We fly cameras over sports grounds, and our own four-winch system is nearly ready, but we have nothing to hang on it. I need the flying dolly: the carrier that hangs from the four ropes and points a broadcast camera wherever the director wants. Two venues want to try it this season, so the first units matter more than a perfect tenth. After that we'd build 12 a year. I'd like each to cost us under €30,000 without camera, lens and ropes, with at most €3,000 of tooling.

The ropes are fixed: 4 mm aramid with a fibre core, breaking at 12 kN and pulling up to 1.2 kN each. Pictures and commands go through the fibres, but no power comes up. The winches reach 9 m/s in 2 s, and the picture has to stay level while they do. It must carry 8 kg of camera gear, plus a wide zoom with its servo, just under 2 kg and 280 mm long. The camera is a 112 x 160 x 132 mm box with two 3/8 inch screws. Pan has to be endless, roll 45° each way, tilt from 45° up to 135° down, all at 360°/s. Crews swap cameras, so balancing must be simple. One charge has to last 5 hours, in rain too.

Two people lift it, so 30 kg at most without camera and lens. Whichever way the lens points, keep it under 2 m tall and, ropes aside, inside a 0.9 m circle. The winch desk's stop must also kill its motors. It flies over people, so no single failed part may drop it. We have an ordinary machine shop, and the usual suppliers for castings, forgings, mouldings, prints, extrusions, sheet metal, gears, textiles, circuit boards and finishing.

# The design

## What flight does to a hanging camera

Reaching 9 m/s in 2 s takes 4.5 m/s². Anything hung freely then leans atan(4.5 / 9.81) = 25°, so the dolly needs its own means of staying upright. I apply the same 4.5 m/s² upwards as a load case: 14.3 m/s² in all.

Flying mass is about 34 kg: 24 kg of dolly, 8 kg of payload, and 1.85 kg of lens and servo. Rope fittings are judged at the rope's 12 kN, ten times its working pull.

## Layout

| Question | Chosen | Rejected, and why |
|---|---|---|
| Staying level | Two-axis driven gimbal under the ropes | Free hanging: the head would have to correct 25° of lean and would lose much of its roll range |
| Gimbal shape | Cross of two beams, 338 and 268 mm | A rectangle of those sides needs 1,212 mm of beam; the cross needs 606 |
| Batteries | On top, 735 mm above the gimbal | At camera height they move 5.4 kg x 1.265 m = 6.8 kg m downwards. The gimbal would have to follow by 200 mm, but the frame's bars end 170 mm below it |
| Head axes | Direct drive | Half a degree of gear play shifts the picture 0.9 m at 100 m |
| Camera support | One-sided arm | A yoke adds a second tube, corner and bearing, and closes both sides of the camera |

Three 1.8 kg packs above give 5.4 x 0.735 = 4.0 kg m; the 8 kg payload 530 mm below gives 4.2. A tall frame therefore comes close to balance without ballast. Its two 40 x 40 x 2 mm side bars are 770 mm long, and the gimbal clamps slide along them to the balance point, read from a scale.

## Holding the rope without crushing its fibre

Each rope winds 4.5 turns round a 72 mm barrel. Wet, at a friction of 0.1, this leaves 12,000 / e^(0.1 x 2π x 4.5) = 710 N in the tail. Four M4 bolts at 1.2 kN clamp it from both sides and hold 4 x 1,200 x 0.1 x 2 = 960 N. A potted stopper backs them.

The rope leaves the ring in line with two crossed hinge pins, so its pull doesn't twist the arm. A 6 mm pin in double shear sees 12,000 / (2 x 28.3) = 212 MPa at rope break. The knuckle's 2 mm eye walls see 12,000 / (2 x 2 x 12) = 250 MPa on average, with a peak well above that at the bore, so it is alloy steel while the arms are 7075. At 1.2 kN the lined bushes carry 1,200 / (6 x 12) = 17 MPa. A spigot on each ring takes the pull in the arm's bore; the eight M3 screws take the torque.

## Torque, axis by axis

Each gimbal axis has two sealed 22 mm gear motors at 625:1. One gives 0.0146 x 625 x 0.7 x 1.6 A = 10 N m rated, and 13.6 N m at 2.13 A. Oldham couplings, rated at 20 N m, take up misalignment. Each of the three head axes has a frameless motor of the same type, giving 0.48 N m/A.

| Axis | Asked | Given |
|---|---|---|
| Gimbal, both axes | 34 kg x 4.5 x 0.05 m = 7.7 N m, with the mass centre 50 mm high or low; the head's sideways offset adds 1.7 / 4.5 x 14.3 = 5.4 | 20 N m rated, 27 peak; 80°/s; travel ±30° and ±45° against 25° of lean |
| Roll, tilt | 9.85 kg x 14.3 x 0.01 m = 1.4 N m, with camera and lens 10 mm off; cradle and arm come on top | 1.5 N m rated, 3.8 peak |
| Pan | Estimated 1.7 N m while speeding up, 2.9 if the frame tilts for a moment | 1.5 N m rated, 3.8 peak |

At 360°/s the head motor generates about 0.48 x 6.28 = 3 V of its 24 V.

Balance keeps these torques small. The camera slides in a dovetail, its shelf moves 15 mm up or down, the roll tube 8 mm in or 12 mm out, and the roll drive's upright along the pan tube.

The roll drive's front bearing is the head's worst loaded. Camera and arm bring about 41 N m to bearings 30 mm apart, hence 1.4 kN plus 0.2 kN of weight. A 6805 stands roughly 2.9 kN.

In the side bars, 20 kg of head at 4.5 m/s² and 530 mm gives 24 N m each, or 24,000 / 3,668 = 7 MPa. Stiffness and screw room set their size.

## Making twelve a year

The tooling limit rules out casting dies and injection moulds. Forms for two plastic shells and the cloth are the only shaped tools.

| Pieces | Material | Process and what it asks |
|---|---|---|
| Rope arms, hub, gimbal beams and posts | 7075-T6 | Milled; bearing seats bored in the set-up that cuts the outline |
| Knuckles | 42CrMo4 | Milled, nickel plated |
| Cross shaft, pivot pins | Stainless 420 | Turned; keyways milled |
| Head motor shafts | Stainless 303 | Turned; both seats and the thread in one chucking |
| Frame bars, arm tubes | 6061-T6 tube | Sawn, then drilled or slotted |
| Corners, clamps, head base, cradle | 6061-T6 | Milled; pocket corners rounded |
| Motor housings, end plates | 6061-T6 | Turned |
| Deck, battery rack, guards | 5052-H32, 2 mm | Laser cut; guards and rack walls bent |
| Dome, bowl | ABS | Vacuum formed; 5° draft on the round walls, 3° on the bowl's saddles |
| Socket hoods, microphone mount | PA12 | Laser sintered |
| Rain covers | Coated fabric | Shaped over pads |

Motors, gearheads, encoders, slip ring, converters, multiplexer, batteries, bearings and couplings are bought, which gets first units out sooner.

## Power, fibres and the stop

Three 360 Wh packs give 0.9 x 1,080 / 190 W = 5.1 h. Two converters raise 14.4 V to 24 V, one for the gimbal and one for the head. All drive current passes one relay. A button on the frame, or the winch desk's stop through the multiplexer, drops it.

Fibres leave two rope tails and plug into hoods on the side bars. Power, data and video run down inside the left bar. A 16 mm capsule slip ring sits in the pan drive's 18 mm shaft bore, so pan is endless. Wires follow the hollow roll and tilt shafts, and plugged holes at the corners let them be threaded.

The gimbal motors are sealed and get no rain cover. Fabric covers the head, and the dome covers the batteries.

## Building and servicing it

1. Build the gimbal. Press each pivot pin and clamp body into its bearing on the bench, with a sleeve behind the inner ring, so the balls don't carry the pressing force.
2. Plug the motor leads inside the beams, then close their cover, which has its own screws.
3. Fit the rope hub, knuckles and arms, then the frame and top housing.
4. Bolt the head under the lower crossbar; add arms, cradle and camera.
5. Fit batteries, dome and covers.

Two thumb screws release the dome for a battery change.

## Check against the brief

- **Payload, 8 kg:** strength passes on paper: 1.6 of 2.9 kN on the roll bearing, and 41,000 / 1,565 = 26 MPa in an arm tube that yields at about 270. Torque passes within the head motors' 3.8 N m peak. With cradle and arm added to their 1.4 N m, roll and tilt may exceed the rated 1.5 N m while the dolly speeds up, as pan does, so heating is to be tested and how closely crews must balance worked out from it.
- **Head travel:** met without the rain cover. A catch screw under the camera plate ends the slide 6.5 mm back. With the shelf at its lowest, the camera's rear corner then swings √(156.5² + 83²) = 177 mm from the tilt axis; the roll arm's hub begins at 182 mm and its rubber plug at 180. With the lens down and roll added, the corner comes √(177² + 92²) = 200 mm from the roll axis, and the pan arm begins at 206. If the camera slid 38 mm back, as it does forward, its corner would swing at 206 mm and strike both arms. The cover stands 12 mm behind the camera and would swing at √(168.5² + 79²) = 186 mm, so its back must be cut closer. The short way back may leave a light camera nose-heavy; it then needs a rear weight, which isn't in the model yet.
- **360°/s:** within the motors' voltage; to be tested.
- **Level picture:** torque suffices on paper, and travel leaves 5° over the lean on the tighter axis; steadiness, also in wind, to be tested.
- **Mass, 30 kg:** met on paper. The sums above take 24 kg; a piece-by-piece estimate is about 1.4 kg higher, also inside; to be weighed with the safety sling described below.
- **Height, 2 m:** met. 898 mm to the dome's top, 530 to the tilt axis and about 315 to the lens hood's corner make 1.74 m, or about 1.78 m with the camera slid fully forward.
- **0.9 m circle:** met at about 0.76 m, set by the lens hood; with every balance setting fully forward it stays under 0.89 m.
- **5 hours:** not shown. The 5.1 h assumes the drives at 60 % of their rated power; with so little to spare, the draw is to be tested. Above 972 / 5 = 194 W the packs must grow.
- **Quick balancing:** sliding settings provided; time to be tested.
- **Rain:** to be tested.
- **Desk stop:** provided; to be tested with the winches.
- **No single failure drops it: missed.** A steel loop through the rings catches a broken knuckle or hinge pin, a circlip the pan drive if its mounting screws let go, and a wire the camera. Nothing backs the hub, the gimbal, the frame, the pan shaft, the head's arms or the lens clamp. The hub's four M5 screws bear 4 x 14.2 x 700 = 40 kN against 0.33 kN of weight, but margin isn't a second path. Before flying over people it needs a sling from the steel loop to the frame and on, through a swivel round the pan axis, to the head's arms and cradle, and the lens needs a wire of its own. The load of a caught fall, the slack for each axis and the added mass have to be worked out. The model still lacks the sling and the lens wire.
- **Cost:** not costed, neither the €30,000 nor the €3,000 of tooling; quotes are needed before release. The common head motor, bought drives, sawn tube and lack of moulds serve it.
- **First units this season:** open until suppliers give their lead times.

Still open: one rope arm swings only 21° to one side before something touches, which limits the flying area. The rope angles over both grounds have to be worked out, and the arms or side bars changed if they need more. Without power nothing brakes the head, so its run-on after a stop and the blow on its end stops must be calculated too. The status display lies under the rain cover and is read at set-up.

design.py (build123d, millimetres) builds the pieces and their assembly, and ends with product, the parts list, where each made piece names the folder of its shop programs. Its other words: bodies: what moves as one, the first standing still; joins: how the copies of a body hold; joints: a tree, each at 0 in the pose drawn; stops: copies that meet at the end of a range; cables: drawn only; order: each copy with the way it comes from, and how far; show: about six seconds of the product at work; stands: false if it is held, hung or bolted down; mounted: what a wall, door or bench holds; part_of: the larger machine; yearly: how many are made in a year; spec: the ratings, loads, sizes and flows of such a product; drives: what moves each axis; tools: tool points with their payload; harnesses: wires and cables with their ends, holds and runs, cut to length. Part 1 of 4:

FILE: design.py
"""Flying dolly of a four-rope stadium camera: rope junction, driven gimbal, frame, battery housing and three-axis head."""
from functools import cache
from math import acos, asin, atan2, copysign, cos, degrees, dist, hypot, pi, radians, sin, tan

from build123d import *


GIMBAL_HEIGHT = 746.3
POST_LEAN, PAN_ANGLE, TILT_ANGLE = 12, 20, -20
ARM_POSES = [(45, 32, 6), (135, 28, -5), (225, 35, 50), (315, 25, 6)]  # bearing round the hub, lift, swing
LIFT_RANGE, SWING_RANGES = (-5, 53), [(-33, 52), (-52, 36), (-36, 52), (-21, 36)]  # until the rope or its tail meets a side bar, or the arm its neighbour
INNER_RANGE, OUTER_RANGE, ROLL_RANGE, TILT_RANGE = (-30, 30), (-45, 45), (-45, 45), (-135, 45)

# ---- Threads and fits
PITCH = {2.5: 0.45, 3: 0.5, 4: 0.7, 5: 0.8, 6: 1, 8: 1.25, 12: 1.5, 24: 1}
CLEAR = {2.5: 2.9, 3: 3.4, 4: 4.5, 5: 5.5, 6: 6.6, 8: 9}
CAP_HEAD, BUTTON_HEAD = {2.5: 4.5, 3: 5.5, 4: 7, 5: 8.5, 8: 13}, {3: (5.7, 1.65), 4: (7.6, 2.2), 5: (9.5, 2.75)}
CLINCH_HOLE, STANDOFF_HOLE = 5.4, 4.2
SLIP, LEAD_IN = 0.06, 0.5
BEARING_GRIP = 0.02  # housings are bored N7
SHEET, BEND_R, CLOTH = 2, 2, 1

# ---- Rope junction
ROPE_D, ROPE_TURNS, FIBRE_D = 4, 4.5, 3.4
PIN_D, PIN_LENGTH, BUSH_D = 6, 25, 8
HUB_FOOT, HUB_FLOOR, HUB_PIN_R, HUB_PIN_Z, HUB_SCREW_R, HUB_PILOT = 30, 44, 30, 58, 14, 14
KNUCKLE, KNUCKLE_PITCH, FORK_GAP = 12, 22, 12.2
ARM_ROOT, ARM_WEB, ARM_CHEEK = 14, 8, 5
ARM_HOLES = [(18, 0, 9), (29, 1, 9), (40, 2, 8), (50, 3, 7)]
RING_X, RING_Z, RING_D, RING_BORE, RING_BARREL, RING_SCREW_R = 82, 38, 82, 60, 72, 33
RING_SPIGOT = (1.5, 4)  # wall and length; it bears the rope's pull in the arm's bore, and the screws only the torque
TAIL_X, TAIL_Z, TAIL_SIZE, TAIL_GRID = 125, 76, (24, 20, 6), (14, 12)
# Wet, at a friction of 0.1, the turns leave the tail 710 N of the rope's 12 kN; four bolts at 1.2 kN each hold 960 N, and a stopper backs them.
TAIL_GROOVE, TAIL_GAP, STOPPER = 1.6, 1, (9, 18)  # the clamp bears on the rope alone, with the gap left to take up
SPARE_TAILS, ROPE_TAPES, TAPE_W = (2, 3), (280, 410), 19  # the tails whose fibre isn't used are taped back to their ropes
COLLAR_D, POST_SIZE, POST_TOP, DOWEL = 40, (30, 38, 26), 15, (6, 28)

# ---- Gimbal
BEAM_W, BEAM_TOP, BEAM_BOTTOM, BEAM_LAP = 28, -32, -58, -45
LONG_BEAM, CROSS_BEAM, BEAM_COVER, BEAM_SCREW = 338, 268, 1.5, 9.5
COVER_X, COVER_GRID, HEAD_ROOM = 155, (20, 237), 8.5  # the cover has screws of its own and clears the heads of all others, so it goes on after the leads are plugged
WIRE_GROOVE, BEAM_ROOF, GROMMET_X, GROMMET, GLAND_X, GIMBAL_CABLE = (12, 8), 5, 43, (4.5, 8, 11), 124, 7
POST_LENGTH, POST_HEAD, TONGUE_W, TONGUE_DEPTH, TONGUE_SCREWS = 22, 32, 16, 14, (5.5, 16.5)
END_HEAD, END_OVERHANG = 8, 5
INNER_BEARING, OUTER_BEARING, INNER_MOTOR, OUTER_MOTOR = 22, LONG_BEAM / 2, 124, 87
GIMBAL_BEARING = (12, 24, 6)  # 6901
GEARMOTOR_D, GEARMOTOR_LENGTH, MOTOR_POST = 22, 50, (-10, 4)
GEARHEAD_D, GEARHEAD_FACE, GEARHEAD_GRID, GEARHEAD_SCREW = 32, 45, (23, 23), 4
COUPLING_D, COUPLING_LENGTH, COUPLING_HUB, COUPLING_Z, STUB_D = 30, 28, 12, GEARHEAD_FACE + 0.5, GIMBAL_BEARING[0]
STUB_GAP = COUPLING_Z + COUPLING_LENGTH - COUPLING_HUB
KEY, KEYWAY, KEY_DEPTH = (4, COUPLING_HUB), (4, COUPLING_HUB + 2), 2.5  # DIN 6885 B; the clamped hubs carry the torque and the keys back them
GUARD_LENGTH, GUARD_HEIGHT = 55, 24
CLAMP_W, CLAMP_H, CLAMP_BAND, CLAMP_WALL, CLAMP_CAP, CLAMP_GRID = 62, 80, 16, 10, 8, (51, 64)
PIVOT_SHANK, PIVOT_HEAD, PIVOT_FLATS, PIVOT_HEAD_T = 15, 25, 18, 3

# ---- Frame
BAR, BAR_WALL, BAR_X, BAR_BOTTOM, BAR_LENGTH = 40, 2, 200, -170, 770
BAR_TOP = BAR_BOTTOM + BAR_LENGTH
CORNER, CORNER_REACH, CORNER_SLOT, CORNER_WALL = 35.8, (55, 61), 22, 5
CORNER_SCREWS = [(-19, 0), (-47, 0)], [(0, 27), (0, 53)]  # in the crossbar and in the side bar, from where their axes meet
NUT_BAR, NUT_BAR_GRID, NUT_STRIP = (190, 30, 6), (172, 16), (32, 10, 6)
TOP_SLOT, BOTTOM_SLOT, SLOT_SIZE, SLOT_R = -116, -142, (39, 25), 9.5
SCALE_SIZE, SCALE_BOTTOM = (300, 13, 0.8), -120
HOOD_Z, HOOD_W, HOOD_H, HOOD_FACE, HOOD_SLOPE, HOOD_WALL, HOOD_GRID = 295, 38, 90, 25, 18, 2.5, (22, 102)

# ---- Top housing
DECK_Z, DECK_D, DECK_HOLES = BAR_TOP + BAR, 302, (45, 90, 270, 315)
SHELL_DRAFT, SHELL_WALL = 5, 2.1
DOME = (172, 229, 27, 26)  # rim radius, wall height, crown, shoulder radius
BOWL = (156, 74, 32, 42)
DOME_SEAT = (146, 5)  # inner radius and thickness
BRACKET_W, BRACKET_FOOT, BRACKET_TIP, BRACKET_HOLES, DOME_SCREW_Z, BOWL_SCREW_Z, BOWL_ANGLES = 18, 33, 9, (13, 25), 30, 16, (17, 163, 197, 343)
RACK_HALF, RACK_H, RACK_WEB, RACK_WINDOW, RACK_FLANGE, RACK_FLANGE_W, RACK_NUT = 55, 130, (96, 110), (44, 70), 20, 68, (12, 26)
BATTERY, V_PLATE, V_PLATE_GRID = (100, 165, 65), (84, 120, 14), (60, 90)
MUX_SIZE, MUX_X, MUX_GRID = (72, 64, 118), -4, (48, 52)
CONVERTER_SIZE, CONVERTERS_AT, CONVERTER_GRID = (61, 40, 26), [(-84, -66), (-84, 66)], (47.2, 26.2)  # quarter bricks for head and gimbal
STACK_X, STACK_GRID, STACK_LOW, STACK_HIGH, SWITCH_AT = 11, (62, 84), 8, 30, (-72, -40)
PCB, STABILISER_BOARD, POWER_BOARD, SMALL_BOARD, SMALL_HOLES = 1.6, (96, 94), (86, 108), (70, 28), [(-31, -10), (31, 10)]
BOARD_CORNER, STABILISER_X = 2, -12

# ---- Head
HEAD_PLATE, HEAD_GRID = (240, 200, 4), (60, 96)
BASE_TOP, BASE_SIZE, BASE_FLOOR, BAY = BAR_BOTTOM - BAR - HEAD_PLATE[2], (148, 174, 58), 4, (104, 42, 24)
PANEL, PANEL_GRID, HANDLE_Y, HANDLE_SPAN, DISPLAY, DISPLAY_Y = (128, 50), (98, 36), 58, 36, (48, 36), -16
PANEL_SOCKETS = {"Power socket": (20, 8, 12), "Data socket": (0, 8, 12), "Video socket": (-19, 8, 9.5)}
BOARD_X, BOARD_SPACER = 56.5, 3
MOTOR_D, MOTOR_BODY, MOTOR_REAR, MOTOR_SCREW_R = 80, 37, 41, 37.25  # one direct drive for all three axes
COOLING_GROOVES = (12, 16, 20)
STATOR_D, STATOR_Z, STATOR_STACK, ROTOR_D, ROTOR_BORE = 69, 9.5, 22, 42, 30
HEAD_BEARING, HEAD_BEARING_Z = (25, 37, 7), (2, 32)  # 6805
BEARING_FLOAT, SPRING_GAP = 0.03, 1  # the front bearing locates; the rear outer ring slides, and a wave washer preloads both
STOP_R, STRIKER_ANGLE = 36.5, 35  # screw heads that end roll and tilt
SHAFT_BORE, SHAFT_END, SHAFT_THREAD, FLANGE_D, FLANGE_Z, FLANGE_SCREW_R = 18, 48, 24, 56, -6, 20
MOUNT_R, MOUNT_ROOM, LEAD_R, LEAD_ANGLE, READER_R, READER_ANGLE = 42, 32, 27, -28, 24, 25
PAN_FACE, ROLL_FACE, TILT_FACE, LENS_AXIS, TILT_Y = -280, -160, -78, -530, 64
TUBE_D, TUBE_WALL, TUBE_PLAY, BLOCK_T, WIRE_WAY = 30, 3, 0.04, 36, 20
HUB_SOCKET, ELBOW_SOCKET, SIDE_SOCKET, CAP_SOCKET = (18, 76), (16, 51), (12, 57), (38, 70)  # floor and mouth, from the corner or the motor's axis
PAN_TUBE_Z, ROLL_TUBE_Y, SIDE_TUBE_X = PAN_FACE + FLANGE_Z - BLOCK_T / 2, ROLL_FACE - FLANGE_Z + BLOCK_T / 2, TILT_FACE - MOTOR_REAR + 2 - BLOCK_T / 2
UPRIGHT_W, UPRIGHT_FRONT, UPRIGHT_BACK, UPRIGHT_RISE = 50, 29, 71, PAN_TUBE_Z - LENS_AXIS
UPRIGHT_NOSE, UPRIGHT_TOP, UPRIGHT_WAY, TUBE_WINDOW = 11, 20, 26, (18, 16)
DRIVER_X, BALANCE_DROP, BALANCE_Y = (82, 154), 27, ROLL_FACE + 15
ELBOW_D, SIDE_BOSS = 46, 40
# Balance: the camera slides fore and aft in its dovetail, the shelf up and down in its slots, and the roll tube in its hub, 8 in or 12 out (9 out with 8 kg)
ROLL_IN, ROLL_OUT, SHELF_TRAVEL = 8, 12, 15
PAN_TUBE, ROLL_TUBE = UPRIGHT_BACK - ROLL_FACE - HUB_SOCKET[0], -SIDE_TUBE_X - ELBOW_SOCKET[0] - HUB_SOCKET[0] - ROLL_IN
SIDE_TUBE = TILT_Y - ROLL_TUBE_Y - SIDE_SOCKET[0] - CAP_SOCKET[0]
CRADLE_X, CRADLE_T, CRADLE_W, SHELF_TOP, SHELF_T = TILT_FACE - FLANGE_Z, 10, 60, -72, 18
DOVETAIL_W, DOVETAIL_H, DOVETAIL_ANGLE, PLATE_Y, PLATE_T = 70, 6, 60, (-125, 125), 10
CAMERA_X, CAMERA_FRONT, CAMERA_FOOT, CAMERA_SIZE, CAMERA_SCREWS = 28, 10, -68, (112, 160, 132), (-100, -45)
ADAPTER_SIZE, ADAPTER_Y, ADAPTER_GRID = (76, 84, 26), -76, (90, 60)
LENS_BARREL, LENS_SUPPORT_Y, LENS_SUPPORT_W, LENS_HOOD, LENS_FRONT = 84, 115, 48, (150, 108, 28), 292
LENS_DRIVE = (47, 80), (55, 170), 76  # from the lens axis, along it, height
LENS_RINGS = [(82, 41), (130, 42), (152, 46)]  # iris, zoom, focus: station and radius
TIE_POST = 13
MIC_AT, MIC_RISE, MIC_POST, MIC_KNEE, MIC_STEM, MIC_FOOT = (72, 36, -168), 6, (20, 10), -152, 16, (24, 40, 10)

# ---- Rain covers: station, then left, right, bottom, top and how square the section is
CAMERA_COVER = [(-162, -36, 92, -64, 56, 4), (-150, -46, 102, -87, 77, 4.5), (-120, -62, 108, -108, 98, 4.5), (-70, -78, 112, -124, 106, 5), (-20, -84, 114, -130, 106, 5), (40, -84, 118, -132, 100, 5),
                (100, -74, 124, -124, 86, 4.5), (160, -62, 122, -102, 68, 4.5), (230, -56, 112, -93, 60, 5), (282, -55, 111, -76, 61, 5)]
BASE_COVER = [(0, 106, -276), (60, 106, -276), (105, 96, -276), (140, 76, -273), (168, 46, -260)]  # station, half width, bottom
FOLD_DEPTH, STRAP_W, STRAP_T, BASE_STRAPS, CAMERA_STRAP = 3, 25, 2, (-45, 125), -20
BUCKLES = {"camera": (90, 0), "long": (160, 0), "short": (160, 0)}  # degrees round the cover, and lift over its folds
ARM_SLEEVE = [(0, 0, 0), (40, 1, 5), (80, 3, 14), (120, 9, 20)]  # station, then how much narrower and lower than at the hub
SLEEVE_SEAM, ROLL_SLEEVE_X = ROLL_FACE - 3, (-164, -108)

X, Y, Z = Vector(1, 0, 0), Vector(0, 1, 0), Vector(0, 0, 1)
ABOVE, BELOW = (Align.CENTER, Align.CENTER, Align.MIN), (Align.CENTER, Align.CENTER, Align.MAX)
CUT = Mode.SUBTRACT


# ---------------------------------------------------------------- Features
def at(point, axis=Z, x=None):
    """A place at point whose z lies along axis: out of the metal, for holes and screws."""
    return Plane(point, x_dir=x, z_dir=axis).location


def polar(r, angle):
    return r * cos(radians(angle)), r * sin(radians(angle))


def circle_of(r, count, start=0, on=Location()):
    return [on * Pos(*polar(r, start + k * 360 / count)) for k in range(count)]


def grid_of(size, on=Location()):
    return [on * Pos(i * size[0] / 2, j * size[1] / 2) for i in (-1, 1) for j in (-1, 1)]


def tangent(point, centre, r, side):
    """Where a line from point touches the circle."""
    angle = atan2(point[1] - centre[1], point[0] - centre[0]) + side * acos(r / dist(point, centre))
    return centre[0] + r * cos(angle), centre[1] + r * sin(angle)


def outline(*corners, mode=Mode.ADD):
    """A polygon in the open sketch; a corner (x, y, r) is rounded."""
    if sum(a[0] * b[1] - a[1] * b[0] for a, b in zip(corners, corners[1:] + corners[:1])) < 0:
        corners = corners[::-1]
    face = Face(Wire.make_polygon([c[:2] for c in corners]))
    for x, y, r in (c for c in corners if len(c) == 3):
        face = face.fillet_2d(r, [face.vertices().sort_by_distance((x, y, 0))[0]])
    add(face, mode=mode)


def round_off(sketch, r, *points):
    fillet([sketch.vertices().sort_by_distance((*p, 0))[0] for p in points], r)


def block(xs, ys, zs, mode=Mode.ADD):
    with Locations(Pos(sum(xs) / 2, sum(ys) / 2, sum(zs) / 2)):
        Box(*(abs(b - a) for a, b in (xs, ys, zs)), mode=mode)


def pad(places, size, height, r=0, mode=Mode.ADD):
    """A rectangle with round corners, extruded from each place."""
    with BuildSketch(*map(Plane, places), mode=Mode.PRIVATE) as shape:
        RectangleRounded(*size[:2], r) if r else Rectangle(*size[:2])
    extrude(shape.sketch, height, mode=mode)


def pocket(places, size, depth, r=0):
    pad(places, size, -depth, r, CUT)


def boss(places, d, height):
    with Locations(*places):
        Cylinder(d / 2, height, align=ABOVE)


def drill(places, d, depth):
    with Locations(*places):
        Cylinder(d / 2, depth, align=BELOW, mode=CUT)


def sink(places, d, width):
    with Locations(*places):
        Cone(d / 2, d / 2 + width, width, align=BELOW, mode=CUT)


def seat(places, d, depth):
    """A reamed or bored hole with its lead-in."""
    drill(places, d, depth)
    sink(places, d, LEAD_IN)


def tap(places, d, depth):
    """A blind thread, with the tap drill running on under it."""
    drill(places, d, depth)
    drill(places, d - PITCH[d], depth + 3 * PITCH[d])


def counterbore(places, d, depth, sunk):
    """Clearance for a cap screw whose head bears at each place, sunk so far under the surface."""
    drill(places, CLEAR[d], depth)
    drill([p * Pos(0, 0, sunk) for p in places], 2 * d, sunk)


def turned(*corners, on=Plane.XZ, mode=Mode.ADD):
    """Revolves corners (radius, height)."""
    with BuildSketch(on, mode=Mode.PRIVATE) as half:
        outline(*corners)
    revolve(half.sketch.faces(), Axis(on.origin, on.y_dir), mode=mode)


def hexagon(across, z0, z1, mode=Mode.ADD):
    with BuildSketch(Plane.XY.offset(z0), mode=Mode.PRIVATE) as shape:
        RegularPolygon(across / 2, 6, major_radius=False)
    extrude(shape.sketch, z1 - z0, mode=mode)


# ---------------------------------------------------------------- Rope junction
CHEEK_Y = ARM_CHEEK - ARM_ROOT / 2
TAIL_Y, TAIL_END = CHEEK_Y + (TAIL_GROOVE + TAIL_GAP) / 2, TAIL_X + TAIL_SIZE[0] / 2
RING = at((RING_X, CHEEK_Y, RING_Z), Y, X)
TAIL = at((TAIL_X, CHEEK_Y, TAIL_Z), Y, X)
TAIL_STOPPER = at((TAIL_END, TAIL_Y, TAIL_Z), X, Y)
RING_SCREWS = circle_of(RING_SCREW_R, 8, 22.5, at((RING_X, -ARM_ROOT / 2, RING_Z), -Y, X))
RING_THREADS = circle_of(RING_SCREW_R, 8, 22.5, at((0, 0, 0), -Z, X))
HUB_SCREWS, COLLAR_HOLES = circle_of(HUB_SCREW_R, 4, 0, Pos(0, 0, HUB_FLOOR)), circle_of(HUB_SCREW_R, 4, 45, Pos(0, 0, HUB_FOOT - POST_TOP))


def make_rope_arm():
    half, centre, r = PIN_LENGTH / 2, (RING_X, RING_Z), RING_D / 2
    x0, x1, z0, z1 = TAIL_X - TAIL_SIZE[0] / 2, TAIL_X + TAIL_SIZE[0] / 2, TAIL_Z - TAIL_SIZE[1] / 2, TAIL_Z + TAIL_SIZE[1] / 2
    with BuildPart() as arm:
        with BuildSketch(Plane.XZ) as side:
            outline((0, -half), (12, -half), tangent((12, -half), centre, r, 1), (RING_X, half), (0, half))
            outline(tangent((x0, z1), centre, r, 1), (x0, z1), (x1, z1, 3), (x1, z0, 3), (RING_X, z0))
            with Locations(centre):
                Circle(r)
            round_off(side, 6, (50, half), (x0, z0))
        extrude(amount=ARM_ROOT / 2, both=True)
        Cylinder(ARM_ROOT / 2, PIN_LENGTH)
        block((12, x1), (ARM_WEB - ARM_ROOT / 2, ARM_ROOT), (-half, z1), CUT)
        with BuildSketch(Plane.XZ.offset(-CHEEK_Y)):
            with Locations(centre):
                Circle(r + 2)
            outline((58, -half), (x1, -half), (x1, z1), (58, z1))
        extrude(amount=-ARM_ROOT, mode=CUT)
        pocket([at((-1, ARM_ROOT / 2, 0), Y, X)], (21, FORK_GAP), ARM_ROOT, 3.5)
        seat([RING], RING_BORE, ARM_CHEEK)
        for x, z, d in ARM_HOLES:
            drill([at((x, ARM_ROOT / 2, z), Y)], d, ARM_ROOT)
        seat([at((0, 0, -half), -Z)], PIN_D, PIN_LENGTH)
        drill(RING_SCREWS, CLEAR[3], ARM_CHEEK)
        drill(grid_of(TAIL_GRID, TAIL), CLEAR[4], ARM_CHEEK)
    return arm.part


def make_rope_ring():
    bore, barrel, rim, width = RING_BORE / 2, RING_BARREL / 2, RING_D / 2, ROPE_D * (ROPE_TURNS + 1)
    wall, length = RING_SPIGOT
    lip, spigot = bore - wall, bore - SLIP / 2
    with BuildPart() as ring:
        turned((lip, -length), (spigot - LEAD_IN, -length), (spigot, LEAD_IN - length), (spigot, 0), (barrel, 0), (barrel, width, 1), (rim, width, 0.8), (rim, width + 2, 0.8), (bore, width + 2, 1.5),
               (bore, 2 * wall), (lip, wall))
        tap(RING_THREADS, 3, 8)
    return ring.part


def make_tail_clamp():
    length, _, thick = TAIL_SIZE
    with BuildPart() as clamp:
        pad([Pos()], TAIL_SIZE, thick, 3)
        block((-length, length), (-ROPE_D / 2, ROPE_D / 2), (0, TAIL_GROOVE), CUT)
        drill(grid_of(TAIL_GRID, Pos(0, 0, thick)), CLEAR[4], thick)
    return clamp.part


KNUCKLE_EYES = [at((0, KNUCKLE / 2, 0), Y), Pos(KNUCKLE_PITCH, 0, KNUCKLE / 2)]


def make_knuckle():
    half = KNUCKLE / 2
    with BuildPart() as knuckle:
        block((0, KNUCKLE_PITCH), (-half, half), (-half, half))
        for eye in KNUCKLE_EYES:
            boss([eye * Pos(0, 0, -KNUCKLE)], KNUCKLE, KNUCKLE)
            seat([eye], BUSH_D, KNUCKLE)  # for an ISO 3547 bush
    return knuckle.part


def make_rope_hub():
    reach, low, top = HUB_PIN_R + 8, HUB_FLOOR - 4, HUB_PIN_Z + 8
    with BuildPart() as hub:
        with BuildSketch(Plane.XZ, Plane.YZ):
            outline((6 - reach, low), (reach - 6, low), (reach, low + 8), (reach, top, 8), (-reach, top, 8), (-reach, low + 8))
        extrude(amount=PIN_LENGTH / 2, both=True)
        fillet([e for e in hub.edges().filter_by(Axis.Z) if hypot(e.center().X, e.center().Y) < PIN_LENGTH], 6)
        for turn in (0, 90):
            pocket([Rot(0, 0, turn) * Pos(0, 0, top)], (3 * reach, FORK_GAP), top - HUB_FLOOR)
        boss([Pos(0, 0, HUB_FOOT)], COLLAR_D - 1, low - HUB_FOOT)
        boss([Pos(0, 0, HUB_FOOT - 3)], HUB_PILOT - SLIP, 3)
        drill(HUB_SCREWS, CLEAR[5], HUB_FLOOR)
        for side in (-1, 1):
            seat([at((side * HUB_PIN_R, PIN_LENGTH / 2, HUB_PIN_Z), Y), at((PIN_LENGTH / 2, side * HUB_PIN_R, HUB_PIN_Z), X)], PIN_D, PIN_LENGTH)
    return hub.part


def make_red_collar():
    bore, r, high = HUB_PILOT / 2, COLLAR_D / 2, HUB_FOOT - POST_TOP
    with BuildPart() as collar:
        turned((bore, 0), (r, 0), (r, high), (bore, high))
        chamfer(collar.edges().filter_by(GeomType.CIRCLE), LEAD_IN)
        drill(COLLAR_HOLES, CLEAR[5], high)
    return collar.part


def make_centre_post():
    wide, long, high = POST_SIZE
    with BuildPart() as post:
        pad([Pos(0, 0, POST_TOP)], POST_SIZE, -high, 2)
        boss([Pos(0, 0, POST_TOP)], HUB_PILOT - SLIP, 3)
        boss([at((0, -INNER_BEARING, 0), Y)], 15.5, 2 * INNER_BEARING)  # bears on the inner rings only
        seat([at((0, INNER_BEARING, 0), Y)], GIMBAL_BEARING[0], 2 * INNER_BEARING)
        seat([at((wide / 2, 0, 0), X)], DOWEL[0], wide)
        tap(circle_of(HUB_SCREW_R, 4, 45, Pos(0, 0, POST_TOP)), 5, 13)
    return post.part


# ---------------------------------------------------------------- Gimbal
# Posts and drives have z along their axis and y up.
INNER_POSTS = [at((0, s * INNER_BEARING, 0), s * Y, -s * X) for s in (1, -1)]
OUTER_POSTS = [at((s * OUTER_BEARING, 0, 0), -s * X, -s * Y) for s in (1, -1)]
OUTER_TONGUES = [p * Pos(0, 0, END_OVERHANG) for p in OUTER_POSTS]
INNER_DRIVES = [at((0, s * INNER_MOTOR, 0), -s * Y, s * X) for s in (1, -1)]
OUTER_DRIVES = [at((s * OUTER_MOTOR, 0, 0), s * X, s * Y) for s in (1, -1)]
FOOT_SCREWS = [at((s * BEAM_SCREW, BEAM_BOTTOM, sum(MOTOR_POST) / 2), -Y) for s in (1, -1)]
UNDER_BEAMS = at((0, 0, BEAM_BOTTOM), -Z, X)
LAP_SCREWS = grid_of((2 * BEAM_SCREW, 2 * BEAM_SCREW), UNDER_BEAMS)
LONG_COVER_SCREWS, CROSS_COVER_SCREWS = circle_of(COVER_X, 2, 0, UNDER_BEAMS), grid_of(COVER_GRID, UNDER_BEAMS)
GUARD_SCREWS = [at((s * (POST_HEAD / 2 + SHEET), y, MOTOR_POST[0] / 2), s * X) for s in (1, -1) for y in (-6, 6)]
GEARMOTOR_SCREWS = grid_of(GEARHEAD_GRID, at((0, 0, MOTOR_POST[0]), -Z, X))
COUPLING = Pos(0, 0, COUPLING_Z)
COUPLING_SCREWS = [at((3.5, -10, z), X) for z in (5, COUPLING_LENGTH - 5)]
STUB_KEY = at((0, STUB_D / 2 - KEY_DEPTH, STUB_GAP + KEY[1] / 2), Y, X)
GLAND = at((GLAND_X, -BEAM_W / 2, BEAM_LAP), -Y, X)
GROMMETS = [Pos(s * GROMMET_X, 0, BEAM_TOP) for s in (1, -1)]


def tongue_screws(rows=2):
    return [at((s * BEAM_W / 2, BEAM_TOP - TONGUE_DEPTH / 2 - 1, z), s * X) for s in (1, -1) for z in TONGUE_SCREWS[:rows]]


def beam_features(length, turn, posts, drives, rows, hollows):
    """A beam along x turned by turn: hollows below, sockets for the bearing posts above."""
    under = Rot(0, 0, turn) * UNDER_BEAMS
    pad([under], (length, BEAM_W), BEAM_BOTTOM - BEAM_TOP, 2)
    for x0, x1, wide in hollows:
        pocket([under * Pos(s * (x0 + x1) / 2, 0) for s in (1, -1)], (x1 - x0, wide), BEAM_TOP - BEAM_BOTTOM - BEAM_ROOF, 5.5)
    pocket([p * at((0, BEAM_TOP, POST_LENGTH / 2), Y, X) for p in posts], (TONGUE_W + 0.1, POST_LENGTH + 0.1), TONGUE_DEPTH + 0.5, 3.5)
    drill([p * s for p in posts for s in tongue_screws(rows)], CLEAR[4], BEAM_W / 2)
    drill([d * s for d in drives for s in FOOT_SCREWS], CLEAR[4], BEAM_W)
    return under


def make_long_beam():
    with BuildPart() as beam:
        under = beam_features(LONG_BEAM, 0, OUTER_TONGUES, OUTER_DRIVES, 1, [(22, 75, 22), (93, 138, 16)])
        pocket([under], (2 * GLAND_X, WIRE_GROOVE[0]), WIRE_GROOVE[1])
        pocket([under], (BEAM_W + 0.1, 2 * BEAM_W), BEAM_LAP - BEAM_BOTTOM)
        drill(GROMMETS, GROMMET[1], BEAM_ROOF)
        drill(LAP_SCREWS, 4, BEAM_W)
        tap(LONG_COVER_SCREWS, 3, 6)
        drill([GLAND], 12, BEAM_W / 2)  # M12 x 1.5 for the cable gland
    return beam.part


def make_cross_beam():
    with BuildPart() as beam:
        under = beam_features(CROSS_BEAM, 90, INNER_POSTS, INNER_DRIVES, 2, [(50, 116, 22)])
        pocket([under, under * Rot(0, 0, 90)], (2 * CROSS_BEAM, WIRE_GROOVE[0]), WIRE_GROOVE[1])
        pocket([Pos(0, 0, BEAM_TOP)], (2 * BEAM_W, BEAM_W + 0.1), BEAM_TOP - BEAM_LAP)
        drill(LAP_SCREWS, CLEAR[4], BEAM_W)
        tap(CROSS_COVER_SCREWS, 3, 6)
    return beam.part


def make_beam_cover():
    with BuildPart() as cover:
        with BuildSketch() as plan:
            Rectangle(LONG_BEAM, BEAM_W)
            Rectangle(BEAM_W, CROSS_BEAM)
            fillet(plan.vertices(), 2)
            for drive in INNER_DRIVES + OUTER_DRIVES:
                for side in (1, -1):
                    head, edge = ((drive * Pos(side * x, 0, sum(MOTOR_POST) / 2)).position for x in (BEAM_SCREW, BEAM_W))
                    SlotCenterPoint(edge, head, HEAD_ROOM, mode=CUT)
        extrude(amount=BEAM_COVER)
        below = Pos(0, 0, -BEAM_BOTTOM)
        drill([below * s for s in LAP_SCREWS], HEAD_ROOM, BEAM_COVER)
        drill([below * s for s in LONG_COVER_SCREWS + CROSS_COVER_SCREWS], CLEAR[3], BEAM_COVER)
        drill([Pos(s * x, 0, BEAM_COVER) for s in (1, -1) for x in (GROMMET_X, GLAND_X)], 3, BEAM_COVER)  # drains
    return cover.part


def gimbal_post(overhang):
    """Its bearing stands by overhang beyond its tongue."""
    r, half, length, tongue = POST_HEAD / 2, BEAM_W / 2, POST_LENGTH + overhang, Pos(0, 0, overhang)
    with BuildPart() as post:
        with BuildSketch():
            Circle(r)
            outline((-half, BEAM_TOP), (half, BEAM_TOP), tangent((half, BEAM_TOP), (0, 0), r, 1), tangent((-half, BEAM_TOP), (0, 0), r, -1))
        extrude(amount=length)
        pad([tongue * at((0, BEAM_TOP, POST_LENGTH / 2), -Y, X)], (TONGUE_W, POST_LENGTH), TONGUE_DEPTH, 3.5)
        seat([at((0, 0, 0), -Z)], GIMBAL_BEARING[1] - BEARING_GRIP, GIMBAL_BEARING[2])
        drill([Pos(0, 0, length)], 20, length)
        drill([tongue * s for s in tongue_screws()[:1 if overhang else 2]], 4, BEAM_W)
    return post.part


def make_bearing_post():
    return gimbal_post(0)


def make_end_post():
    with BuildPart() as post:
        add(gimbal_post(END_OVERHANG))
        block((-POST_HEAD, POST_HEAD), (-COUPLING_D / 2 - 2, POST_HEAD), (END_HEAD, POST_LENGTH + END_OVERHANG), CUT)  # room for the coupling
    return post.part


def make_motor_post():
    back, front = MOTOR_POST
    half, lip = POST_HEAD / 2, BEAM_TOP - 3
    with BuildPart() as post:
        with BuildSketch(Plane.XY.offset(back)):
            outline((-half, lip), (half, lip), (half, half + 1, 3), (-half, half + 1, 3))
        extrude(amount=front - back)
        pocket([at((0, lip, 0), -Y, X)], (BEAM_W + 0.1, POST_HEAD), 3)
        seat([at((0, 0, back), -Z)], GEARMOTOR_D, front - back)
        drill(GEARMOTOR_SCREWS, CLEAR[GEARHEAD_SCREW], front - back)
        drill(GUARD_SCREWS, 3, half)
        tap([Pos(0, BEAM_TOP - BEAM_BOTTOM) * s for s in FOOT_SCREWS], 4, 11)
    return post.part


def make_motor_guard():
    half = POST_HEAD / 2
    with BuildPart() as guard:
        with BuildSketch(Plane.XZ):
            outline((-half - SHEET, 0), (-half - SHEET, -GUARD_LENGTH, BEND_R + SHEET), (half + SHEET, -GUARD_LENGTH, BEND_R + SHEET), (half + SHEET, 0),
                    (half, 0), (half, SHEET - GUARD_LENGTH, BEND_R), (-half, SHEET - GUARD_LENGTH, BEND_R), (-half, 0))
        extrude(amount=GUARD_HEIGHT / 2, both=True)
        drill(GUARD_SCREWS, CLEAR[3], SHEET)
    return guard.part


def keyways(*ends):
    """Open toward the ends of a stub."""
    pocket([at((0, STUB_D / 2, z), Y, X) for z in ends], (KEYWAY[0], 2 * KEYWAY[1]), KEY_DEPTH, 1.9)


def make_cross_shaft():
    r, stub, journal, end = GIMBAL_BEARING[0] / 2, (STUB_D - 0.02) / 2, INNER_BEARING + 8, INNER_MOTOR - STUB_GAP
    half = [(r, journal - LEAD_IN), (stub, journal), (stub, end - LEAD_IN), (stub - LEAD_IN, end), (0, end)]
    with BuildPart() as shaft:
        turned(*[(c[0], -c[1], *c[2:]) for c in half[::-1]], *half)
        keyways(end, -end)
        drill([at((r, 0, 0), X)], DOWEL[0], 2 * r)
    return shaft.part


def make_pivot_pin():
    head, shank, journal, stub = PIVOT_HEAD / 2, (PIVOT_SHANK + 0.04) / 2, GIMBAL_BEARING[0] / 2, (STUB_D - 0.02) / 2
    root = BAR_X - BAR / 2 - PIVOT_HEAD_T
    shoulder, end = root - OUTER_BEARING, root - OUTER_MOTOR - STUB_GAP
    neck = shoulder + GIMBAL_BEARING[2] + LEAD_IN
    with BuildPart() as pin:
        turned((0, 0.2 - PIVOT_HEAD_T), (head, 0.2 - PIVOT_HEAD_T), (head, 0), (shank, 0), (shank, shoulder - 1), (shank - 0.3, shoulder), (journal, shoulder), (journal, neck - LEAD_IN),
               (stub, neck), (stub, end - LEAD_IN), (stub - LEAD_IN, end), (0, end))
        for s in (1, -1):
            block((s * PIVOT_FLATS / 2, s * head), (-head, head), (-PIVOT_HEAD_T, 0), CUT)
        keyways(end)
    return pin.part


CLAMP_SETTER = at((CLAMP_W / 2, (CLAMP_H - CLAMP_BAND) / 2, 15), X)  # takes up the bar's side play


def make_clamp_body():
    """z runs outward through the bar, from its inner face."""
    with BuildPart() as body:
        pad([Pos()], (BAR + 0.2, CLAMP_H), -CLAMP_WALL)
        pad([Pos(0, s * (CLAMP_H - CLAMP_BAND) / 2) for s in (1, -1)], (CLAMP_W, CLAMP_BAND), -CLAMP_WALL)
        fillet([e for e in body.edges().filter_by(Axis.Z) if abs(e.center().X) < BAR / 2 + 1], 4.5)
        prong = (CLAMP_W - BAR - 0.2) / 2
        pad(grid_of((CLAMP_W - prong, CLAMP_H - CLAMP_BAND)), (prong, CLAMP_BAND), BAR - 1)
        tap(grid_of(CLAMP_GRID, Pos(0, 0, BAR - 1)), 4, 13)
        drill([CLAMP_SETTER], 4, prong)
        pocket([Pos()], (PIVOT_FLATS + SLIP, PIVOT_HEAD + 5), PIVOT_HEAD_T, 4.5)  # keys the pivot pin
        seat([Pos(0, 0, -PIVOT_HEAD_T)], PIVOT_SHANK, CLAMP_WALL)
    return body.part


def make_clamp_cap():
    with BuildPart() as cap:
        pad([Pos()], (CLAMP_W, CLAMP_H), CLAMP_CAP, 1.5)
        pocket([Pos(s * CLAMP_W / 2, 0, CLAMP_CAP) for s in (1, -1)], (32, CLAMP_H - 2 * CLAMP_BAND), CLAMP_CAP, 5.5)
        pocket([at((0, 0, 0), -Z, X)], (SCALE_SIZE[1] + 2, 2 * CLAMP_H), 1.2)
        counterbore(grid_of(CLAMP_GRID, Pos(0, 0, CLAMP_CAP / 2)), 4, CLAMP_CAP, CLAMP_CAP / 2)
    return cap.part


# ---------------------------------------------------------------- Frame
def corner_screws(points):
    return [at((x, s * BAR / 2, z), s * Y) for s in (1, -1) for x, z in points]


def countersink(places):
    drill(places, CLEAR[4], BAR_WALL)
    sink(places, CLEAR[4], (9 - CLEAR[4]) / 2)


HOOD = at((-BAR / 2, 0, HOOD_Z - BAR_BOTTOM), -X, -Y)  # on a side bar; y up, z away from the bar
HOOD_SOCKETS = [Rot(90 - HOOD_SLOPE, 0, 0) * Pos(x, 12.5) for x in (8, -8)]  # fibre; gimbal or stop button
HOOD_SCREWS = grid_of(HOOD_GRID, Pos(0, HOOD_H / 2, 3))


def make_side_bar():
    with BuildPart() as bar:
        pad([Pos()], (BAR, BAR), BAR_LENGTH)
        pocket([Pos(0, 0, BAR_LENGTH)], (BAR - 2 * BAR_WALL,) * 2, BAR_LENGTH)
        countersink(corner_screws([(x, h) for x, z in CORNER_SCREWS[1] for h in (z - BAR / 2, BAR_LENGTH + BAR / 2 - z)]))
        pocket([HOOD * Pos(0, HOOD_H / 2 + 3)], (28, HOOD_H - 20), BAR_WALL, 6)
        drill([HOOD * s for s in HOOD_SCREWS], CLEAR[3], 3 + BAR_WALL)
    return bar.part


def crossbar(slot_x):
    """Mitred at both ends; the side bars stand on its long face, which is up."""
    half, inner = BAR / 2, BAR / 2 - BAR_WALL
    with BuildPart() as bar:
        with BuildSketch(Plane.XZ):
            outline((half - BAR_X, -half), (BAR_X - half, -half), (BAR_X + half, half), (-BAR_X - half, half))
        extrude(amount=half, both=True)
        block((-2 * BAR_X, 2 * BAR_X), (-inner, inner), (-inner, inner), CUT)
        pocket([Pos(s * (BAR_X + half), 0, half) for s in (1, -1)], (2 * (half + inner), 2 * inner), BAR_WALL, 2.5)
        countersink(corner_screws([(s * (BAR_X + x), z) for s in (1, -1) for x, z in CORNER_SCREWS[0]]))
        under = at((0, 0, -half), -Z, X)
        drill(grid_of(NUT_BAR_GRID, under), CLEAR[5], BAR_WALL)
        pocket([under * Pos(slot_x, 0)], SLOT_SIZE, BAR_WALL, SLOT_R)
    return bar.part


def make_lower_crossbar():
    return crossbar(BOTTOM_SLOT)


def make_upper_crossbar():
    with BuildPart() as bar:
        add(crossbar(TOP_SLOT))
        drill([at((0, 0, -BAR / 2), -Z, X) * b * Pos(-x, 0) for b in DOME_BRACKETS for x in BRACKET_HOLES], CLINCH_HOLE, BAR_WALL)
    return bar.part


def make_corner_piece():
    """Closes the mitre and plugs both tubes; the cables turn the corner between its cheeks."""
    half, (along, up) = CORNER / 2, CORNER_REACH
    with BuildPart() as corner:
        with BuildSketch(Plane.XZ):
            outline((-half, -half), (half, half), (half, up, 3), (-half + 3, up, 3), (-half + 3, half, 3), (-along, half, 3), (-along, -half, 3))
        extrude(amount=half, both=True)
        pad([Rot(0, -45, 0) * Pos(0, 0, CORNER_WALL)], (200, CORNER_SLOT), 100, mode=CUT)
        screws = corner_screws(CORNER_SCREWS[0] + CORNER_SCREWS[1])
        drill(screws, 4, half)
        sink(screws, 4, 2.6)
    return corner.part


def make_nut_bar():
    with BuildPart() as bar:
        pad([Pos()], NUT_BAR, NUT_BAR[2], 4)
        drill(grid_of(NUT_BAR_GRID, Pos(0, 0, NUT_BAR[2])), 5, NUT_BAR[2])
    return bar.part


NUT_STRIP_HOLES = [Pos(s * HOOD_GRID[0] / 2, 0, NUT_STRIP[2]) for s in (1, -1)]


def make_nut_strip():
    with BuildPart() as strip:
        pad([Pos()], NUT_STRIP, NUT_STRIP[2], 2)
        drill(NUT_STRIP_HOLES, 3, NUT_STRIP[2])
    return strip.part


SCALE_TICKS = [(x, 9 if x % 50 == 0 else 5) for x in range(10, SCALE_SIZE[0], 10)]


def make_balance_scale():
    length, wide, thick = SCALE_SIZE
    with BuildPart() as strip:
        pad([Pos(length / 2, 0)], SCALE_SIZE, thick, 1)
        with BuildSketch(Plane.XY.offset(thick)):
            for x, tick in SCALE_TICKS:
                with Locations((x, 0)):
                    Rectangle(0.3, tick)
        extrude(amount=-0.3, mode=CUT)
    return strip.part


def make_socket_hood():
    out, up = polar(HOOD_FACE, HOOD_SLOPE)
    with BuildPart() as hood:
        pad([Pos(0, HOOD_H / 2)], (HOOD_W, HOOD_GRID[1] + 10), 3, 4)
        with BuildSketch(Plane.YZ):
            outline((0, 0), (up, out, 3), (HOOD_H, 6), (HOOD_H, 0))
        extrude(amount=HOOD_W / 2, both=True)
        with BuildSketch(Plane.YZ):
            outline((-up, -out), (up, out), (HOOD_H, 6), (HOOD_H, -out))
            offset(amount=-HOOD_WALL)
        extrude(amount=HOOD_W / 2 - HOOD_WALL, both=True, mode=CUT)
        drill(HOOD_SOCKETS, 12, HOOD_WALL)
        drill(HOOD_SCREWS, CLEAR[3], 3)
    return hood.part


def make_head_plate():
    thick = HEAD_PLATE[2]
    with BuildPart() as plate:
        pad([Pos()], HEAD_PLATE, thick, 60)
        drill(grid_of(HEAD_GRID, Pos(0, 0, thick)), CLEAR[8], thick)
        drill(grid_of(NUT_BAR_GRID, Pos(0, 0, thick)), CLEAR[5], thick)
    return plate.part


# ---------------------------------------------------------------- Top housing
def shell_body(size, inset, skirt=0):
    """The solid of a dome or bowl on its rim, less inset all round, and run on by skirt below the rim."""
    rim, high, crown, shoulder = size
    slope = tan(radians(SHELL_DRAFT))
    top = rim - high * slope
    sphere = (top ** 2 + crown ** 2) / (2 * crown)
    with BuildPart() as body:
        with BuildSketch(Plane.XZ) as half:
            outline((0, -skirt), (rim - inset + skirt * slope, -skirt), (rim - inset - 2 * high * slope, 2 * high), (0, 2 * high))
            with Locations((0, high + crown - sphere)):
                Circle(sphere - inset, mode=Mode.INTERSECT)
            round_off(half, shoulder - inset, (top, high))
        revolve(axis=Axis.Z)
    return body.part


def bracket_heel(size):
    return Pos(size[0] - SHELL_WALL - 0.3, 0)


def bracket_screw(high):
    return Rot(0, -SHELL_DRAFT, 0) * at((0, 0, high), X, Y)


DOME_BRACKETS = [Rot(0, 0, a) * bracket_heel(DOME) for a in (0, 180)]
BOWL_BRACKETS = [Rot(0, 0, a) * bracket_heel(BOWL) for a in BOWL_ANGLES]
RACK_WALLS = [Rot(0, 0, a) * Pos(RACK_HALF, 0, SHEET) for a in (0, 90, 270)]
RACK_NUTS = [Pos(-RACK_NUT[0], s * RACK_NUT[1]) for s in (1, -1)]
V_PLATE_ON = at((0, 0, RACK_H / 2), X, Y)


def make_dome():
    with BuildPart() as dome:
        add(shell_body(DOME, 0))
        add(shell_body(DOME, SHELL_WALL, 1), mode=CUT)
        drill([b * bracket_screw(DOME_SCREW_Z) * Pos(0, 0, 5) for b in DOME_BRACKETS], 5, 8)
    return dome.part


def make_dome_seat():
    """One of two arcs cemented into the dome's rim. They rest on the deck and close the gap round it; air leaves between them and the bowl's rim."""
    inner, thick = DOME_SEAT
    with BuildPart() as arc:
        with BuildSketch():
            Circle(DOME[0] - SHELL_WALL - thick * tan(radians(SHELL_DRAFT)) - SLIP / 2)
            Circle(inner, mode=CUT)
            split(bisect_by=Plane.ZX.offset(BRACKET_W / 2 + 0.5))
        extrude(amount=thick)
    return arc.part


def bowl_body(inset, skirt=0):
    """With the two saddles that the crossbar passes through."""
    half, high, slope = BAR / 2 + 0.5 + SHELL_WALL - inset, BAR + 1 + SHELL_WALL - inset, tan(radians(3))
    foot, corner = half + (high + skirt) * slope, 2 + SHELL_WALL - inset
    with BuildPart() as body:
        add(shell_body(BOWL, inset, skirt))
        with BuildSketch(Plane.YZ):
            outline((-foot, -skirt), (foot, -skirt), (half, high, corner), (-half, high, corner))
        extrude(amount=BOWL[0] + skirt, both=True)
    return body.part


def make_bowl():
    with BuildPart() as bowl:
        add(bowl_body(0))
        add(bowl_body(SHELL_WALL, 1), mode=CUT)
        drill([b * bracket_screw(BOWL_SCREW_Z) * Pos(0, 0, 5) for b in BOWL_BRACKETS], CLEAR[4], 8)
    return bowl.part


def bracket(screw_z, foot_hole):
    """An angle whose leg leans with the shell's wall; the heel is the origin."""
    tip = Vector(*polar(screw_z + BRACKET_TIP, 90 + SHELL_DRAFT))
    inside = tip + Vector(*polar(SHEET, 180 + SHELL_DRAFT))
    with BuildPart() as angle:
        with BuildSketch(Plane.XZ):
            outline((-BRACKET_FOOT, 0), (0, 0, BEND_R + SHEET), (tip.X, tip.Y), (inside.X, inside.Y), (-SHEET * tan(radians(45 + SHELL_DRAFT / 2)), SHEET, BEND_R), (-BRACKET_FOOT, SHEET))
        extrude(amount=BRACKET_W / 2, both=True)
        drill([Pos(-x, 0, SHEET) for x in BRACKET_HOLES], foot_hole, SHEET)
        drill([bracket_screw(screw_z)], CLINCH_HOLE, SHEET)
    return angle.part


def make_dome_bracket():
    return bracket(DOME_SCREW_Z, CLEAR[4])


def make_bowl_bracket():
    return bracket(BOWL_SCREW_Z, CLINCH_HOLE)


def make_deck():
    top = Pos(0, 0, SHEET)
    with BuildPart() as deck:
        with BuildSketch() as plan:
            Circle(DECK_D / 2)
            Rectangle(2 * DOME[0] - 16, BAR - 4)
            fillet(plan.vertices(), 4)
        extrude(amount=SHEET)
        drill([top * Pos(*polar(108, a)) for a in DECK_HOLES], 56, SHEET)  # lightening and air holes
        pocket([top * Pos(TOP_SLOT, 0)], SLOT_SIZE, SHEET, SLOT_R)
        drill(grid_of(NUT_BAR_GRID, top), CLEAR[5], SHEET)
        drill([top * b * Pos(-x, 0) for b in DOME_BRACKETS + BOWL_BRACKETS for x in BRACKET_HOLES], CLEAR[4], SHEET)
        drill([w * n for w in RACK_WALLS for n in RACK_NUTS] + grid_of(MUX_GRID, top * Pos(MUX_X, 0)), CLEAR[4], SHEET)
        drill([h for p in CONVERTERS_AT for h in grid_of(CONVERTER_GRID, top * Pos(*p))], CLEAR[3], SHEET)
    return deck.part


def make_rack_wall():
    outer = BEND_R + SHEET
    with BuildPart() as wall:
        with BuildSketch(Plane.XZ):
            outline((-RACK_FLANGE, 0), (0, 0, outer), (0, RACK_H, outer), (-RACK_FLANGE, RACK_H), (-RACK_FLANGE, RACK_H - SHEET), (-SHEET, RACK_H - SHEET, BEND_R), (-SHEET, SHEET, BEND_R), (-RACK_FLANGE, SHEET))
        extrude(amount=RACK_FLANGE_W / 2, both=True)
        pad([V_PLATE_ON], RACK_WEB, -SHEET, 4)
        pocket([V_PLATE_ON], RACK_WINDOW, SHEET, 8)
        drill(grid_of(V_PLATE_GRID, V_PLATE_ON), CLEAR[3], SHEET)
        drill([Pos(0, 0, RACK_H) * n for n in RACK_NUTS], CLINCH_HOLE, RACK_H)
    return wall.part

def make_rack_top():
    top, (x, y) = Pos(0, 0, SHEET), SWITCH_AT
    with BuildPart() as plate:
        with BuildSketch():
            outline((x - 16, -RACK_HALF, 4), (RACK_HALF, -RACK_HALF, 4), (RACK_HALF, RACK_HALF, 4), (-RACK_HALF, RACK_HALF, 4), (-RACK_HALF, y + 14, 4), (x - 16, y + 14, 4))
        extrude(amount=SHEET)
        drill([w * n for w in RACK_WALLS for n in RACK_NUTS], CLEAR[4], SHEET)
        drill(grid_of(STACK_GRID, top * Pos(STACK_X, 0)), STANDOFF_HOLE, SHEET)
        pocket([top * Pos(x, y)], (19.2, 12.9), SHEET)
        drill([top], 50, SHEET)
    return plate.part


def board(size, holes, centre=0):
    with BuildPart() as pcb:
        pad([Pos(centre, 0)], size, PCB, BOARD_CORNER)
        drill([Pos(0, 0, PCB) * h for h in holes], 3.2, PCB)
    return pcb.part


def make_power_board():
    return board(POWER_BOARD, grid_of(STACK_GRID))


def make_stabiliser_board():
    return board(STABILISER_BOARD, grid_of(STACK_GRID), STABILISER_X)


def make_head_board():
    return board(SMALL_BOARD, [Pos(*h) for h in SMALL_HOLES])


def make_axis_driver():
    return board(SMALL_BOARD, [Pos(*h) for h in SMALL_HOLES])


# ---------------------------------------------------------------- Head base, from the middle of its top
LEDGE_Z = PAN_FACE + MOTOR_REAR - 2 - BASE_TOP
EAR_GRID = (16, 98)
SOCKET_SIDE, DISPLAY_SIDE = (at((s * BASE_SIZE[0] / 2, 0, -BASE_SIZE[2] / 2), s * X, s * Y) for s in (-1, 1))
BAYS = [at((0, s * BASE_SIZE[1] / 2, -BASE_SIZE[2] / 2 + 2), s * Y, -s * X) for s in (-1, 1)]
BAY_CONTACT = Pos(-18, 0, -BAY[2])
BASE_BOARDS = [Pos(s * BOARD_X, 0, BASE_FLOOR - BASE_SIZE[2]) * Rot(0, 0, 90) for s in (-1, 1)]
HANDLES = [Pos(s * HANDLE_Y, 0) for s in (1, -1)]


def make_head_base():
    wide, long, high = BASE_SIZE
    with BuildPart() as base:
        pad([Pos()], BASE_SIZE, -high)
        chamfer(base.edges().filter_by(Axis.Z), 14)
        fillet(base.edges().filter_by(Axis.Z), 6)
        with BuildSketch() as room:
            Circle(MOUNT_R + 3)
            with Locations((BOARD_X, 0), (-BOARD_X, 0)):
                RectangleRounded(29, 84, 7)
            Rectangle(2 * BOARD_X, 56)
        extrude(amount=BASE_FLOOR - high, mode=CUT)
        pocket([Pos()], (36, 110), -LEDGE_Z, 7)
        drill([Pos(0, 0, BASE_FLOOR - high)], MOTOR_D + 0.4, BASE_FLOOR)
        tap(grid_of(EAR_GRID, Pos(0, 0, LEDGE_Z)), 4, 11)
        tap(grid_of(HEAD_GRID), 8, 17)
        drill([b * Pos(*h) for b in BASE_BOARDS for h in SMALL_HOLES], 3, BASE_FLOOR)
        pocket(BAYS, BAY, BAY[2], 7)
        tap([b * BAY_CONTACT * Pos(x, 0) for b in BAYS for x in (-15, 15)], 3, 5)
        pocket([SOCKET_SIDE * Pos(0, 4)], (68, 36), 4, 7)
        pocket([DISPLAY_SIDE * Pos(DISPLAY_Y, 0)], (DISPLAY[0] + 4, DISPLAY[1] + 4), 2, 3.5)
        pocket([DISPLAY_SIDE * Pos(DISPLAY_Y, 7)], (24, 16), 4, 3.5)
        for side in (SOCKET_SIDE, DISPLAY_SIDE):
            tap(grid_of(PANEL_GRID, side), 3, 7)
        drill(grid_of((2 * HANDLE_Y, HANDLE_SPAN), SOCKET_SIDE), 8, 3)  # room for the handles' screw heads
    return base.part


def make_socket_panel():
    top = Pos(0, 0, SHEET)
    with BuildPart() as panel:
        pad([Pos()], PANEL, SHEET, 3)
        drill(grid_of(PANEL_GRID, top) + grid_of((2 * HANDLE_Y, HANDLE_SPAN), top), CLEAR[3], SHEET)
        for x, y, d in PANEL_SOCKETS.values():
            drill([top * Pos(x, y)], d + 0.2, SHEET)
    return panel.part


def make_display_panel():
    top = Pos(0, 0, SHEET)
    with BuildPart() as panel:
        pad([Pos()], PANEL, SHEET, 3)
        drill(grid_of(PANEL_GRID, top), CLEAR[3], SHEET)
        pocket([top * Pos(DISPLAY_Y, 0)], (DISPLAY[0] - 3.6, DISPLAY[1] - 3.6), SHEET, 2)
    return panel.part


# ---------------------------------------------------------------- Direct drive, z from its output face to the rear
READER = Rot(0, 0, READER_ANGLE) * Pos(READER_R, 0, MOTOR_REAR)
READER_SCREWS = [Pos(0, y) for y in (-8, 8)]
LIP_R, BOSS_R, SHAFT_JOURNAL = HEAD_BEARING[1] / 2 - 2, HEAD_BEARING[1] / 2 + 2.5, HEAD_BEARING_Z[1] + HEAD_BEARING[2] - 0.5
MOUNT_FACE, PAN_MOUNT_TOP, PAN_SCREW_Z, LONG_SCREW_Z = MOTOR_REAR - 2, SHAFT_END + 5, MOTOR_BODY + 12.5, MOTOR_BODY + 22.5


def motor_screws(z):
    return circle_of(MOTOR_SCREW_R, 4, 45, Pos(0, 0, z))


def flange_screws(z):
    return circle_of(FLANGE_SCREW_R, 4, 45, at((0, 0, z), -Z, X))


def end_stops(striker, limits):
    """Two M4 heads on a drive's face, which the M5 head of a striker that is at this angle when level meets at the limits."""
    heads = 2 * degrees(asin((CAP_HEAD[4] + CAP_HEAD[5]) / 4 / STOP_R))
    return [at((*polar(STOP_R, striker - end - copysign(heads, end)), 0), -Z, X) for end in limits]


STOPS = {"pan": [], "roll": end_stops(90 + STRIKER_ANGLE, ROLL_RANGE), "tilt": end_stops(90, TILT_RANGE)}


def make_motor_housing():
    r, bore, bearing, floor = (MOTOR_D - SLIP) / 2, STATOR_D / 2, (HEAD_BEARING[1] - BEARING_GRIP) / 2, HEAD_BEARING_Z[0] + HEAD_BEARING[2]
    with BuildPart() as housing:
        turned((LIP_R, 0), (r - 1.5, 0), (r, 1.5), (r, MOTOR_BODY), (bore + 0.3, MOTOR_BODY), (bore, MOTOR_BODY - 1), (bore, STATOR_Z), (bore - 1, STATOR_Z), (bore - 1, floor),
               (bearing + LEAD_IN, floor), (bearing, floor - LEAD_IN), (bearing, HEAD_BEARING_Z[0]), (LIP_R, HEAD_BEARING_Z[0]))
        turned((BOSS_R, 4), (bore - 1.5, 4), (bore - 1.5, floor), (BOSS_R, floor), mode=CUT)  # room for the end winding
        for z in COOLING_GROOVES:
            turned((r - 1.5, z), (r, z), (r, z + 2), (r - 1.5, z + 2), mode=CUT)
        tap(motor_screws(MOTOR_BODY), 3, 9)
        tap(STOPS["roll"] + STOPS["tilt"], 4, 7.2)
    return housing.part


def make_motor_end_plate():
    r, spigot, bearing, front = (MOTOR_D - SLIP) / 2, (STATOR_D - SLIP) / 2, (HEAD_BEARING[1] + BEARING_FLOAT) / 2, HEAD_BEARING_Z[1]
    lip = front + HEAD_BEARING[2] + SPRING_GAP
    with BuildPart() as plate:
        turned((bearing + LEAD_IN, front), (BOSS_R, front), (BOSS_R, MOTOR_BODY - 1.5), (spigot - 0.3, MOTOR_BODY - 1.5), (spigot, MOTOR_BODY - 1.2), (spigot, MOTOR_BODY), (r, MOTOR_BODY), (r, MOTOR_REAR - 0.3),
               (r - 0.3, MOTOR_REAR), (LIP_R, MOTOR_REAR), (LIP_R, lip), (bearing, lip), (bearing, front + LEAD_IN))
        drill(motor_screws(MOTOR_REAR), CLEAR[3], MOTOR_REAR - MOTOR_BODY)
        drill([Pos(*polar(LEAD_R, LEAD_ANGLE), MOTOR_REAR)], 8, 6)
        drill([READER * s for s in READER_SCREWS], 2.5, 6)
    return plate.part


def make_motor_shaft():
    bore, r, flange, thread = SHAFT_BORE / 2, HEAD_BEARING[0] / 2, FLANGE_D / 2, SHAFT_THREAD / 2
    spigot, journal = r - SLIP / 2, SHAFT_JOURNAL
    with BuildPart() as shaft:
        turned((bore + 1, FLANGE_Z - 2), (spigot - LEAD_IN, FLANGE_Z - 2), (spigot, FLANGE_Z - 2 + LEAD_IN), (spigot, FLANGE_Z), (flange, FLANGE_Z), (flange, -1), (r + 1.7, -1), (r + 1.7, HEAD_BEARING_Z[0]),
               (r, HEAD_BEARING_Z[0]), (r, journal - 0.3), (r - 0.3, journal), (thread - 0.8, journal), (thread - 0.8, journal + 2), (thread, journal + 2), (thread, SHAFT_END - 0.7), (thread - 0.7, SHAFT_END),
               (bore + 1, SHAFT_END), (bore, SHAFT_END - 1), (bore, FLANGE_Z - 1))
        drill(flange_screws(FLANGE_Z), 4, -1 - FLANGE_Z)
    return shaft.part


def make_rotor_sleeve():
    bore, r, z0, z1 = (HEAD_BEARING[0] + SLIP) / 2, (ROTOR_BORE - SLIP) / 2, HEAD_BEARING_Z[0] + HEAD_BEARING[2], HEAD_BEARING_Z[1]
    with BuildPart() as sleeve:
        turned((bore + 0.3, z0), (r - 0.8, z0), (r, z0 + 0.8), (r, z1 - 0.8), (r - 0.8, z1), (bore + 0.3, z1), (bore, z1 - 0.3), (bore, z0 + 0.3))
    return sleeve.part


def make_shaft_nut():
    bore, r, z0 = SHAFT_THREAD / 2, (ROTOR_BORE - SLIP) / 2, HEAD_BEARING_Z[1] + HEAD_BEARING[2]
    with BuildPart() as nut:
        turned((bore, z0), (r - 0.8, z0), (r + 1, z0 + 1.8), (r + 1, MOTOR_REAR + 1), (r, MOTOR_REAR + 1), (r, SHAFT_END - LEAD_IN), (r - LEAD_IN, SHAFT_END), (bore, SHAFT_END))
        pocket([Pos(0, 0, SHAFT_END)], (2 * ROTOR_BORE, 3), 1.5)  # for the spanner
    return nut.part


def motor_seat(room_to, screw_z, outside):
    """What each mount has for the rear of a drive: pilot, room for the encoder, and four screws."""
    face = at((0, 0, MOUNT_FACE), -Z)
    seat([face], MOTOR_D, MOTOR_REAR - MOUNT_FACE)
    drill([face], 2 * MOUNT_ROOM, room_to - MOUNT_FACE)
    counterbore(motor_screws(screw_z), 3, screw_z - MOTOR_REAR, outside - screw_z)
